We sell pocket pieces to adult collectors and want to add a fidget slider: two halves, held in one hand, that the thumb slides over each other in clicks.
We expect to sell 200 a year. It is a premium product, so look and feel come before cost.

1. Closed, it measures at most 55 x 35 x 18 mm.
2. It feels solid but not heavy: 40 to 60 g.
3. From closed it has at least two clear clicks each way, 10 to 13 mm apart.
4. The thumb push that leaves the closed position is 4 to 12 N.
5. The user can also twist the halves on each other, part them by hand and put them back either end first.
6. At every click, one half can be held while the other hangs from it.
7. No small part comes loose in use, with the halves together or apart.
8. Closed, it takes a hard squeeze of 100 N from the pad of a thumb anywhere on its top without lasting damage.
9. It lives in a pocket with sweat, and in a parked car at 60 °C. It runs without oil.
10. The owner can open it with a common hand tool to clean it and change worn parts.
11. The working parts are on show.
12. A small milling shop makes it. There is no money for moulds or dies, and it buys only common grades of metal.

---

**What the needs come down to**

Needs 3 to 6 pull against each other. The halves must click, twist, come apart and still hang together. Any spring that holds them must also let go at a thumb push of 4 to 12 N. A half will weigh about 25 g, or 0.25 N, so hanging is a light load. The heavy one is the 100 N squeeze.

**What makes the click**

| Choice | Options | Verdict |
|---|---|---|
| Detent | Dovetail rail with sprung balls | Clicks well, but a rail blocks the twist |
| | Magnets through two flat plates | Chosen: they hold, click and guide, and let the halves part |
| Poles | Alternating row by row | All pairs repel one row on, so the click is two rows long. For 13 mm the rows would be 6.5 mm apart, leaving 0.3 mm between 6.2 mm pockets |
| | Opposite in the two columns | Repels when one half is turned end for end |
| | All alike in a half, opposite in the other | Chosen: attracts at every row, either end first |
| Rows | Three | The second click hangs on one row, about which the half can rock |
| | Four | Chosen: the second click keeps two rows, and a third click comes free |
| | Five | At 10 mm pitch it just fits 55 mm, but takes 20 magnets for clicks that nobody asked for |

Each half has two columns of four discs, 6 x 2.5 mm. The rows are 11.7 mm apart, which is the click. The columns are 15.2 mm apart, leaving the centre line free for screws. Pockets and pitch take 3 x 11.7 + 6.2 = 41.3 mm of length, and a rim round them brings the half to 48 x 30 mm.

**Setting the push with the floor**

The solid floor under each magnet sets the force. At 1.2 mm a floor, facing magnets are 2.4 mm apart. I estimate a closed pull of 16 N and a push of 9 N at a friction of 0.2. Both are to be tested. Thinner floors would pull harder and use up the margin to 12 N.

The plates must be non-magnetic and slide dry. I use aluminium 6061-T6, hard anodised 40 µm, with PTFE on the sliding side. The sliding edge has a 1 mm radius, so that one plate can ride back onto the other.

**Keeping sixteen magnets in, and in sight**

Strong magnets are dangerous if swallowed, so need 7 is a safety matter. Glue alone could let go in heat or sweat, and a closed lid would hide them. So each is glued in, and a frame also reaches a claw over it. The claw's foot is 0.2 mm above the magnet and the pocket is 1 mm deep, so the magnet can't climb out.

**One clamped stack**

An inlay, a cross with three arms a side, gives the thumb its grip. Its keel stands on a 1 mm web of the frame, and the web lies on the plate. Three screws from the sliding side pull the three pieces together. Spigots under the keel enter the plate by 0.5 mm and stop 0.1 mm short of their seats' floors, so the clamp force goes through the web. The inlay's noses sit in notches of the frame with 0.05 mm of play.

Frame and inlay could be one piece. But the cutter that circles each magnet's axis to form the claw arches rises to 3.7 mm above the plate, and the inlay's arms begin at 3.1 mm. It would cut into them.

The screws are M2 x 4. The 4.7 mm countersink sinks a 3.8 mm head with a 0.3 mm land by (4.7 − 3.8)/2 − 0.3 = 0.15 mm. That leaves 2.45 mm in the thread, or six turns.

**Weight decides the metal**

Frames and inlays together are about 6 cm³. In titanium they weigh 27 g. With plates (13.5 g), magnets (16 x 0.53 = 8.5 g) and screws (0.8 g) the slider weighs 50 g. The same shapes in stainless steel would bring it to about 71 g, and in aluminium to about 39 g. Both miss need 2. Titanium also takes sweat uncoated. Grade 2 is the common grade.

**Pieces and how they are made**

At 400 of each milled piece a year, each is cut from flat bar in two set-ups.

| Piece | Per slider | Material | Process | What it asks of the shape |
|---|---|---|---|---|
| Slide plate | 2 | Aluminium 6061-T6 | Sliding face and outline milled, then the magnet side in soft jaws; tumbled, polished, hard anodised, PTFE | Pockets cut at 6.2 mm, because the oxide closes them by 0.04 |
| Frame | 2 | Titanium grade 2 | Whole top milled, then underside and claw arches in soft jaws; tumbled | Every face reached from above or below; round-topped arches for a ball cutter |
| Inlay | 2 | Titanium grade 2 | Keel, spigots and outline milled and threads tapped, then the crowned face, held by the keel; tumbled | A keel to grip; blind threads |
| Magnet, N45, nickel-plated | 16 | Neodymium | Bought | Fitted after all coating |
| Countersunk screw M2 x 4, T8 | 6 | Stainless steel 304 | Bought | 90° countersink |

**Building a half without chasing magnets**

1. Lay a plate, sliding face down, on a steel sheet drilled 6 mm under each screw. The sheet holds the magnets down.
2. Glue in eight magnets with epoxy, checking each pole, and let the glue set.
3. Lay on the frame, then the inlay with its spigots through the web.
4. Drive three screws through the holes in the sheet, with removable threadlocker, and slide the half off.
5. Build the other half with its poles reversed, and put the two together.

**Check against the brief**

| Need | Verdict |
|---|---|
| 1 Size | Met: 48 x 30 x 15.8 mm (each half 2.2 + 1 + 4.7 = 7.9) |
| 2 Mass | Met: about 50 g |
| 3 Clicks | Three each way, 11.7 mm apart: met. Feel and sound: to be tested |
| 4 Push | To be tested; estimate 9 N, rising to 11 to 12 N if the PTFE wears away. That is at the limit, so worn plates must be tested too; if they need more than 12 N, the 1.2 mm floors must be thickened |
| 5 Twist, part, either end first | Met: no rail or stop, and poles alike in each half |
| 6 Hanging | To be tested. At the third click the estimated pull is 3.9 N, 4.85 mm from the tipping edge: 19 Nmm, against 0.25 N x 22.4 mm = 5.6 Nmm |
| 7 No loose parts | Magnets: met, 0.2 mm of lift in a 1 mm pocket. Screws, drops, and the glue's hold on the magnets of an opened half: to be tested |
| 8 Squeeze | To be tested. An outer arm of the inlay takes all 100 N at its end: 100 x 5.3 / (4.5 x 1.9²/6) = 196 MPa, against a yield of 275. A single claw would yield at about 60 N at its foot, so it relies on the thumb pad spreading the load. How much of the 100 N one claw then gets isn't worked out: before release it must be shown to stay below 60 N, or the claws must be made thicker over their arches |
| 9 Sweat, heat, no oil | Heat: met for the magnets, rated to 80 °C against 60 °C. The glue's hold in heat, coat life and sweat on the magnets' plating: to be tested |
| 10 Opening | Met: one T8 key |
| 11 On show | Met: magnets and claws are open to view |
| 12 Shop | Met: milled from common bar, no moulds or dies |
| Cost | Not costed |

**What I trade away**

- Only the magnets guide the halves, so a sideways push can shift them.
- Between clicks the halves can repel each other, by an estimated 1.7 N at most. The thumb must keep some pressure on.
- Bought magnets vary by about ±0.1 mm in height, so the 0.2 mm claw gap will vary a little, and so will the pull and the feel.
- An owner who opens a half takes the claws off eight strong magnets, and then only glue holds them. So each is bonded into its plate with a two-part epoxy rated to at least 80 °C, and changed with it. Before release the glue must pass a test in heat and sweat. The slider must still be sold to adults with a warning.

design.py (build123d, millimetres) builds the pieces and their assembly, and ends with product, the parts list, where each made piece names the folder of its shop programs. Its other words: bodies: what moves as one, the first standing still; joints: a tree, each at 0 in the pose drawn; holds_by: the pair that keeps a setting, or hand, or load; order: each copy with the way it comes from, and how far; show: about six seconds of the product at work; stands: false if it is held, hung or bolted down; comes_out: pulls right out; yearly: how many are made in a year; spec: the ratings, loads, sizes and flows of such a product; turn: leaves its place by turning.

FILE: design.py
"""Magnetic fidget slider: two equal halves, each a plate, eight magnets, a claw frame and an inlay."""
from collections import namedtuple
from math import cos, exp, hypot, radians, sin, sqrt, tan

from build123d import *


# Outline and magnets
LENGTH, WIDTH, CORNER_R, SIDE_R = 48, 30, 5.8, 220  # the long sides are bowed
MAGNET_D, MAGNET_H, MAGNET_EDGE_R = 6, 2.5, 0.2
PITCH, COLUMN = 11.7, 7.6  # one click; centre line to a column of magnets
MAGNETS = [(x, row * PITCH) for x in (-COLUMN, COLUMN) for row in (-1.5, -0.5, 0.5, 1.5)]

# Slide plate
PLATE_T, PLATE_INSET, PLATE_EDGE_R, PLATE_BREAK = 2.2, 0.6, 1, 0.2
POCKET_D, LEAD_IN = 6.2, 0.15  # seat of a 6 x 2.5 disc magnet; the oxide closes it by 0.04
FLOOR = 1.2  # sets the click: the halves pull together with 16 N, and a push of 9 N moves them
LINE_X, LINE_Y, LINE_STEP, LINE_COUNT = 3.4, 1.4, 1.9, 7  # the inner face's slanting tool lines, as V cuts
LINE_END_Y, LINE_ANGLE, LINE_DEPTH = 17, 27, 0.1
LINES = [[(sx * LINE_X, sy * y), (sx * (LINE_X + (LINE_END_Y - y) * tan(radians(LINE_ANGLE))), sy * LINE_END_Y)]
         for sx in (1, -1) for sy in (1, -1) for y in (LINE_Y + k * LINE_STEP for k in range(LINE_COUNT))]

# Screws
SCREW_PITCH = 15.5
SCREWS = [(0, k * SCREW_PITCH) for k in (-1, 0, 1)]
THREAD_D, THREAD_P, SCREW_L = 2, 0.4, 4  # M2 x 4
HEAD_D, HEAD_LAND = 3.8, 0.3  # a knife maker's screw: the outside of an ISO 14581 M2 head, but for a T8 key
LOBES_D, LOBES_DEPTH, PILOT_D, PILOT_DEPTH = 2.4, 0.65, 1.5, 0.3
SINK_D, CLEAR_D = 4.7, 2.4  # 90 degrees, wide enough to sink an ISO 14581 M2 head below the face
HEAD_H = HEAD_LAND + (HEAD_D - THREAD_D) / 2
HEAD_SUNK = (SINK_D - HEAD_D) / 2 - HEAD_LAND
# The screw goes in 2.45; the thread is full to 2.8, above the tap's lead; the hole is flat-bottomed
TAP_DRILL, TAP_DEPTH, DRILL_DEPTH = 1.6, 3.8, 4.6
# Each thread begins in a spigot of the inlay, which locates frame and plate before the screws go in
SPIGOT_D, SPIGOT_H, SEAT_D, SEAT_DEPTH = 3.6, 1.5, 3.8, 0.6

# Frame
RIM_H, SWELL, SWELL_W, SHOULDER_R = 4.7, 0.8, 3.2, 3  # the rim swells at each claw
WINDOW_L, WINDOW_W, WINDOW_EDGE_R, ROOT_R, FRAME_BREAK = 43.6, 25.2, 0.3, 0.9, 0.3
CLAW_TIP_W, CLAW_PAST, CLAW_R, ARCH_Z = 1.2, 0.6, 2.8, 3.7
CLAW_GAP, FOOT_R = 0.2, 0.9
FOOT_Z = FLOOR + MAGNET_H + CLAW_GAP - PLATE_T
# The claws of one quarter: the magnet's y, heading, taper, and reach from magnet to rim
QUARTER = [(0.5 * PITCH, 0, 5, 4.8), (1.5 * PITCH, 34, 8, 4.1)]
Claw = namedtuple("Claw", "x y heading taper reach")
CLAWS = [Claw(sx * COLUMN, sy * y, sy * (heading if sx > 0 else 180 - heading), taper, reach)
         for sx in (1, -1) for sy in (1, -1) for y, heading, taper, reach in QUARTER]
LUG_W, LUG_R, LUG_BEVEL, BEVEL_RUN = 4.8, 3.5, 0.5, 0.3
LUG_Y, WEB_T = 17.5, 1  # a web joins the lugs, and is clamped between plate and inlay
EYE_D, EYE_R = 5.4, 2  # the web widens round each spigot
NOTCH_Z, NOSE_PLAY = 2.9, 0.05  # the notch locates the nose, which clears its floor

# Inlay
INLAY_H, CROWN_ACROSS, CROWN_ALONG, INLAY_EDGE_R = 4.7, 45, 235, 0.4
KEEL_W, KEEL_L, KEEL_H, KEEL_R = 4.2, 2 * LUG_Y - 0.2, 2.1, 1  # stands on the web
SHOULDER_Y = 17.7
# One quarter of the outline, from the middle arm to the nose: x, y, corner radius
NOSE = [(1.5, SHOULDER_Y, 0.9), (0.8, 19.4, 1)]
ARMS = [(10.1, 2.3, 0.8), (7, 2.2, 6), (2.5, 3.6, 3), (2.5, 8.1, 3), (7, 9.6, 6), (9.8, 9.5, 0.8),
        (9.6, 13.4, 0.8), (4.4, 13.2, 3), (2.7, 16, 4), (2.7, SHOULDER_Y, 0.5)]
CELL_DEPTH = 0.2
# The sunken cells, as ellipses (x, y, half axes, slant) and alike on both inlays
CELLS = [
    (-0.1, 17.9, 0.7, 0.6, 0), (-0.5, 15.9, 1.7, 1.1, 10), (1.8, 14.4, 1.2, 0.9, -10), (-2, 13.7, 1.3, 1, 0),
    (2.3, 12.3, 0.9, 1, 20), (-0.1, 11.9, 1.3, 1.2, 0), (4.7, 11.8, 1.1, 1.1, 0), (-2.7, 11.8, 0.7, 0.6, 0),
    (-8.5, 11.6, 0.7, 1.2, -10), (7, 11.4, 0.9, 1.4, 20), (-7, 11.4, 0.5, 1.2, -20), (-5, 10.9, 1.3, 1.2, 30),
    (8.8, 11.2, 0.5, 1.2, 0), (5.8, 9.8, 0.9, 0.7, 0), (3, 9.9, 1.1, 1.2, 0), (-2, 9.6, 1.8, 1.4, 0),
    (1, 9.2, 0.8, 0.7, 45), (0.2, 6.9, 1.7, 1.4, 0), (1.6, 4.4, 0.6, 1.2, 10), (-1, 4, 1.3, 1.5, 0),
    (-2.8, 2.7, 0.5, 0.5, 0), (1, 2.3, 1, 0.9, 0), (3.6, 1.7, 1.1, 1, 0), (-1.5, 1.2, 1.4, 1, 0),
    (7.4, 1.1, 0.5, 0.6, 0), (-4.8, 1, 1.6, 1.3, 0), (5.7, 0.8, 0.9, 1.2, 0), (1.9, 0.7, 0.7, 0.7, 0),
    (-7.8, 0.6, 1, 1.1, 0), (8.8, 0, 0.7, 1.6, 0), (1.3, -0.6, 0.5, 0.5, 0), (7.1, -0.7, 0.7, 0.9, -20),
    (-0.6, -0.8, 1, 0.8, 0), (-8.6, -1.1, 0.6, 0.6, 0), (-6.2, -1.1, 1.4, 0.8, 0), (3.6, -1.2, 1.6, 1.5, 0),
    (-3, -1.7, 1.6, 1.3, -40), (0.8, -2, 1.1, 0.5, 25), (1.7, -3.3, 1.1, 0.7, 40), (-0.8, -4.4, 1.4, 1.5, 0),
    (1.3, -5.4, 0.5, 0.5, 0), (-1.4, -6.8, 0.7, 0.7, 0), (1.3, -7.4, 0.8, 1.1, 0), (-0.2, -7.6, 0.5, 0.6, 0),
    (-0.9, -9.3, 1.5, 1, -10), (-3.8, -10, 1.3, 0.9, 30), (1.9, -10.1, 1.1, 1.5, 0), (-6.8, -9.9, 1.5, 1, 10),
    (6.5, -9.9, 1.2, 0.9, -10), (4.4, -11.2, 1.2, 1.4, 0), (8.7, -11.3, 0.5, 0.9, 0), (-3, -11.4, 0.5, 0.5, 0),
    (-8.6, -11.8, 0.5, 1.1, 15), (7.2, -12, 0.8, 0.8, 0), (-0.5, -12, 1.6, 1.4, 0), (-7.2, -12, 0.5, 0.8, 20),
    (-4.7, -12.1, 1, 0.9, 0), (2.5, -12.9, 0.9, 1.2, 0), (-2.7, -13.5, 1.2, 0.8, -40), (0.7, -15, 1.8, 1.3, -20),
    (-1.9, -15.2, 0.5, 0.5, 0), (-0.8, -16.8, 0.9, 0.7, 0), (0.9, -17.1, 0.5, 0.5, 0), (0, -18.8, 1.4, 1, 0),
    (0, 19.2, 0.9, 0.5, 0), (2.4, 16.4, 0.6, 0.9, 15), (-5.4, 13.2, 1.2, 0.7, 10), (-4.5, 3.3, 1.2, 0.7, 25),
    (-9.9, 0.1, 0.7, 1.2, 0), (-2.5, -16.9, 0.6, 0.7, 0),
]

HALF_H = PLATE_T + WEB_T + INLAY_H


def barrel(length, width, corner_r=0):
    """A rectangle with bowed long sides."""
    end = width / 2 - SIDE_R + sqrt(SIDE_R**2 - (length / 2) ** 2)
    with BuildSketch() as sketch:
        with BuildLine():
            for s in (1, -1):
                ThreePointArc((s * end, -length / 2), (s * width / 2, 0), (s * end, length / 2))
                Line((-end, s * length / 2), (end, s * length / 2))
        make_face()
        if corner_r:
            fillet(sketch.vertices(), corner_r)
    return sketch.sketch


def symmetric(quarter):
    """The rounded polygon of which these corners are one quarter."""
    corners = [(sx * x, sy * y, r) for sx, sy in ((1, 1), (-1, 1), (-1, -1), (1, -1)) for x, y, r in quarter[::sx * sy]]
    with BuildSketch() as sketch:
        with BuildLine():
            FilletPolyline([c[:2] for c in corners], radius=[c[2] for c in corners], close=True)
        make_face()
    return sketch.sketch


def notch_outline():
    """The room for the two noses of the inlay."""
    with BuildSketch() as sketch:
        add(symmetric([(LUG_W, SHOULDER_Y, ROOT_R), *NOSE]))
        offset(amount=NOSE_PLAY)
    return sketch.sketch


def window_outline():
    """The opening of the frame above its web, round the lugs and claws."""
    with BuildSketch() as sketch:
        add(barrel(WINDOW_L, WINDOW_W))
        with GridLocations(0, 2 * LUG_Y + LUG_W, 1, 2):
            Rectangle(LUG_W, LUG_W, mode=Mode.SUBTRACT)
        fillet([v for v in sketch.vertices() if abs(v.X) < LUG_W and abs(v.Y) > LUG_Y + 1], LUG_R)
        for x, y, heading, taper, reach in CLAWS:
            tip, run = CLAW_TIP_W / 2, 2 * reach
            root = tip + (run + CLAW_PAST) * tan(radians(taper))
            with Locations(Location((x, y), heading)):
                Polygon((-CLAW_PAST, tip), (-CLAW_PAST, -tip), (run, -root), (run, root), align=None, mode=Mode.SUBTRACT)
        fillet([v for v in sketch.vertices() if abs(v.X) > COLUMN + 2], ROOT_R)
    return sketch.sketch


def web_outline():
    """The web between the lugs, with an eye for each spigot."""
    with BuildSketch() as sketch:
        Rectangle(LUG_W, 2 * LUG_Y + EYE_D)
        with Locations(SCREWS):
            Circle(EYE_D / 2)
        fillet([v for v in sketch.vertices() if abs(v.Y) < LUG_Y], EYE_R)
    return sketch.sketch


def rim_top(x, y):
    """The height of the frame, which swells round the root of each claw."""
    roots = [(cx + reach * cos(radians(a)), cy + reach * sin(radians(a))) for cx, cy, a, _, reach in CLAWS]
    return RIM_H + SWELL * sum(exp(-(hypot(x - rx, y - ry) / SWELL_W) ** 2) for rx, ry in roots)


def bevel_paths():
    """The lines along which the 45 degree bevel of each lug's flank runs out."""
    x, y, r = LUG_W / 2 + LUG_R, WINDOW_L / 2 - LUG_R, LUG_R - LUG_BEVEL
    points = [(x - r, LUG_Y - 1), (x - r, y + r), (x + BEVEL_RUN, y + r)]
    return [FilletPolyline([(sx * u, sy * v) for u, v in points], radius=r) for sx in (1, -1) for sy in (1, -1)]


def crown_top(x, y):
    """The height of the inlay, which is crowned both ways."""
    return INLAY_H - x**2 / (2 * CROWN_ACROSS) - y**2 / (2 * CROWN_ALONG)


def top_face(height):
    """A smooth face of that height, a little larger than the slider."""
    grid = [[Vector(x, y, height(x, y)) for x in range(-18, 19, 2)] for y in range(-26, 27, 2)]
    return Face.make_surface_from_array_of_points(grid, tol=0.002)


def cell_plane(x, y, slant):
    """The plane that touches the crown above x, y."""
    normal = Vector(x / CROWN_ACROSS, y / CROWN_ALONG, 1)
    return Plane((x, y, crown_top(x, y)), Vector(0, 1).rotate(Axis.Z, slant).cross(normal), normal)


def plate_outline():
    return barrel(LENGTH - 2 * PLATE_INSET, WIDTH - 2 * PLATE_INSET, CORNER_R - PLATE_INSET)


def make_plate():
    with BuildPart() as plate:
        with BuildSketch():
            add(plate_outline())
        extrude(amount=PLATE_T)
        fillet(plate.edges().group_by(Axis.Z)[0], PLATE_EDGE_R)
        chamfer(plate.edges().group_by(Axis.Z)[-1], PLATE_BREAK)
        with Locations([(x, y, PLATE_T) for x, y in MAGNETS]):
            Hole(POCKET_D / 2, PLATE_T - FLOOR)
        chamfer(plate.edges(Select.LAST).group_by(Axis.Z)[-1], LEAD_IN)
        with Locations([(x, y, PLATE_T) for x, y in SCREWS]):
            Hole(SEAT_D / 2, SEAT_DEPTH)
        with Locations([Location((x, y, 0), (180, 0, 0)) for x, y in SCREWS]):
            CounterSinkHole(CLEAR_D / 2, SINK_D / 2, counter_sink_angle=90)
        for start, end in LINES:
            run = Vector(end) - Vector(start)
            with BuildSketch(Plane((*start, PLATE_T), (0, 0, 1), run)):
                RegularPolygon(LINE_DEPTH, 4)
            extrude(amount=run.length, mode=Mode.SUBTRACT)
    return plate.part


def make_frame():
    window, bevels = window_outline(), bevel_paths()
    with BuildPart() as frame:
        with BuildSketch():
            add(barrel(LENGTH, WIDTH, CORNER_R))
        extrude(amount=2 * RIM_H)
        extrude(top_face(rim_top), amount=2 * RIM_H, dir=(0, 0, 1), mode=Mode.SUBTRACT)
        fillet(frame.faces().sort_by(Axis.Z)[-1].edges(), SHOULDER_R)
        chamfer(frame.faces().sort_by(Axis.Z)[0].edges(), FRAME_BREAK)
        extrude(window, amount=2 * RIM_H, dir=(0, 0, 1), mode=Mode.SUBTRACT)
        # Each claw rolls down onto its magnet; the edge that the thumb meets is rounded along rim and claws
        tips = [Location((c.x, c.y), c.heading) * Vertex(-CLAW_PAST, 0, RIM_H) for c in CLAWS]
        fillet([frame.edges().sort_by_distance(tip)[0] for tip in tips], CLAW_R)
        brink = [e for e in frame.edges().filter_by(GeomType.LINE, reverse=True)
                 if (p := e @ 0.5).Z > RIM_H / 2 and abs(p.X) > COLUMN and window.distance_to((p.X, p.Y)) < 0.01]
        fillet(brink, WINDOW_EDGE_R)
        # The arches under the claws
        for x, y, heading, _, reach in CLAWS:
            way, spring = Vector(1, 0).rotate(Axis.Z, heading), ARCH_Z - (reach - FOOT_R) / 2
            with BuildSketch(Plane((x, y), -way, way.cross(Vector(0, 0, -1)))):
                with BuildLine():
                    Polyline((FOOT_R, spring), (FOOT_R, FOOT_Z), (0, FOOT_Z), (0, -1), (reach, -1), (reach, spring))
                    TangentArc((reach, spring), (FOOT_R, spring), tangent=(0, 1))
                make_face()
            revolve(axis=Axis((x, y, 0), (0, 0, 1)), mode=Mode.SUBTRACT)
        # The web, and the notches and bevels of the lugs
        with BuildSketch():
            add(web_outline())
            with Locations(SCREWS):
                Circle(SEAT_D / 2, mode=Mode.SUBTRACT)
        extrude(amount=WEB_T)
        with BuildSketch(Plane.XY.offset(NOTCH_Z)):
            add(notch_outline())
        extrude(amount=RIM_H, mode=Mode.SUBTRACT)
        with BuildSketch(-Plane.XY.offset(RIM_H + SWELL)):
            for path in bevels:
                SlotArc(path.wire(), 2 * (2 * LUG_BEVEL + SWELL))
        extrude(amount=SWELL + 1.5 * LUG_BEVEL, taper=45, mode=Mode.SUBTRACT)
    return frame.part


def crowned_cross():
    """The inlay above its keel, still smooth."""
    with BuildPart() as cross:
        with BuildSketch(Plane.XY.offset(KEEL_H)):
            add(symmetric(ARMS + NOSE))
        extrude(amount=INLAY_H - KEEL_H + 1)
        extrude(top_face(crown_top), amount=INLAY_H, dir=(0, 0, 1), mode=Mode.SUBTRACT)
        fillet(cross.faces().sort_by(Axis.Z)[-1].edges(), INLAY_EDGE_R)
    return cross.part


def make_inlay():
    with BuildPart() as inlay:
        add(crowned_cross())
        with BuildSketch():
            RectangleRounded(KEEL_W, KEEL_L, KEEL_R)
        extrude(amount=KEEL_H)
        with BuildSketch():
            with Locations(SCREWS):
                Circle(SPIGOT_D / 2)
        extrude(amount=-SPIGOT_H)
        chamfer(inlay.edges().group_by(Axis.Z)[0], LEAD_IN)
        with Locations([Location((x, y, -SPIGOT_H), (180, 0, 0)) for x, y in SCREWS]):
            Hole(THREAD_D / 2, TAP_DEPTH)
            Hole(TAP_DRILL / 2, DRILL_DEPTH)
        with BuildPart(mode=Mode.SUBTRACT):
            for x, y, a, b, slant in CELLS:
                for level in (-CELL_DEPTH, 0.05):  # walls at 45 degrees
                    with BuildSketch(cell_plane(x, y, slant).offset(level)):
                        Ellipse(a + level, b + level)
                loft()
    return inlay.part


def make_magnet():
    with BuildPart() as magnet:
        Cylinder(MAGNET_D / 2, MAGNET_H, align=(Align.CENTER, Align.CENTER, Align.MIN))
        fillet(magnet.edges().filter_by(GeomType.CIRCLE), MAGNET_EDGE_R)
    return magnet.part


def make_screw():
    head, shank, pilot = HEAD_D / 2, THREAD_D / 2, PILOT_D / 2
    with BuildPart() as screw:
        with BuildSketch(Plane.XZ):
            Polygon((0, -SCREW_L), (shank - 0.2, -SCREW_L), (shank, 0.2 - SCREW_L), (shank, -HEAD_H), (head, -HEAD_LAND),
                    (head, 0), (pilot, 0), (pilot, -LOBES_DEPTH), (0, -LOBES_DEPTH - PILOT_DEPTH), align=None)
        revolve(axis=Axis.Z)
        with BuildSketch() as lobes:
            Circle(LOBES_D / 2)
            with PolarLocations(0.56 * LOBES_D, 6):
                Circle(0.2 * LOBES_D, mode=Mode.SUBTRACT)
            fillet(lobes.vertices(), 0.07 * LOBES_D)
        extrude(amount=-LOBES_DEPTH, mode=Mode.SUBTRACT)
    return screw.part


if __name__ == "__main__":
    plate, frame, inlay, magnet, screw = make_plate(), make_frame(), make_inlay(), make_magnet(), make_screw()
    halves = [Pos(0, -PITCH, HALF_H) * Rot(Y=180), Pos(0, 0, HALF_H)]
    assembly = Compound(children=[
        *[half * plate for half in halves],  # Slide plate
        *[half * Pos(Z=PLATE_T) * frame for half in halves],  # Frame
        *[half * Pos(Z=PLATE_T + WEB_T) * inlay for half in halves],  # Inlay
        *[half * Pos(x, y, FLOOR) * magnet for half in halves for x, y in MAGNETS],  # Magnet
        *[half * Pos(x, y, HEAD_SUNK) * Rot(X=180) * screw for half in halves for x, y in SCREWS],  # Screw
    ])


def copies(name, half, count=1):
    return [f"{name}-{(half - 1) * count + k + 1}" for k in range(count)]


def build_half(half, out):
    """The steps that build one half; out is the way that its inlay faces."""
    # Each half is built inlay up on a steel sheet, which holds the magnets down and is drilled 6 mm under each screw.
    # The screws go in through those holes, with a removable threadlocker
    # The magnets are bonded into the plate with epoxy, which sets before the frame goes on
    return [{"put": copies("Slide plate", half)},
            {"put": copies("Magnet", half, len(MAGNETS)), "from": [0, 0, out], "travel": 10},
            {"put": copies("Frame", half), "from": [0, 0, out], "travel": 10},
            {"put": copies("Inlay", half), "from": [0, 0, out], "travel": 10},
            {"put": copies("Screw", half, len(SCREWS)), "from": [0, 0, -out], "travel": 10}]


product = {
    "name": "Magnetic fidget slider",
    "yearly": 200,
    "pieces": {
        "Slide plate": {"folder": "slide_plate", "material": "aluminium 6061-T6", "finish": "black hard anodised"},
        "Frame": {"folder": "frame", "material": "titanium grade 2", "finish": "titanium"},
        "Inlay": {"folder": "inlay", "material": "titanium grade 2", "finish": "titanium"},
        # N45; north to the sliding face in one half, south in the other
        "Magnet": {"bought": "MAGNET 6x2.5", "finish": "nickel", "grams": 0.53},
        "Screw": {"bought": "T8 countersunk knife screw M2x4", "finish": "stainless steel",
                  "material": "stainless steel 304", "grams": 0.13,
                  "threads": [{"male": True, "d": THREAD_D, "pitch": THREAD_P,
                               "from": [0, 0, -HEAD_H], "to": [0, 0, -SCREW_L]}]},
    },
    "bodies": {name: [*copies("Slide plate", half), *copies("Frame", half), *copies("Inlay", half),
                      *copies("Magnet", half, len(MAGNETS)), *copies("Screw", half, len(SCREWS))]
               for name, half in (("lower half", 1), ("upper half", 2))},
    # Three clicks each way from closed, and off at the fourth; the upper half also spins on the lower. Only the
    # magnets hold and guide it, so it can step sideways and be lifted off as well
    "joints": [{"name": "click", "type": "turn-slide", "on": "lower half", "moves": "upper half", "at": [0, 0, HALF_H],
                "axis": [0, 1, 0], "about": [0, 0, 1], "range": {"slide": [-5 * PITCH, 3 * PITCH], "turn": [-180, 180]},
                "comes_out": True,
                "holds_by": ["Magnet-2", "Magnet-13"]}],  # one of the pairs that attract through the plates
    "order": [*build_half(1, -1), {"group": "upper half", "steps": build_half(2, 1)},
              {"put": ["@upper half"], "from": [0, 0, 1], "travel": 20}],
    "show": [{"move": {"click.slide": clicks * PITCH}, "seconds": 0.5} for clicks in (1, 2, 1, 0, -1, -2, -3, -4, -3, -2, -1, 0)],
    "stands": False,  # it is worked in the hand, and the thumb keeps the halves together between clicks
    "spec": {"size": [LENGTH + PITCH, WIDTH, 2 * HALF_H], "grams": 52,
             "loads": [{"on": "Inlay-2", "newtons": 100, "way": [0, 0, -1]},  # a thumb's full force
                       {"on": "Frame-2", "newtons": 100, "way": [0, 0, -1]}]},
}
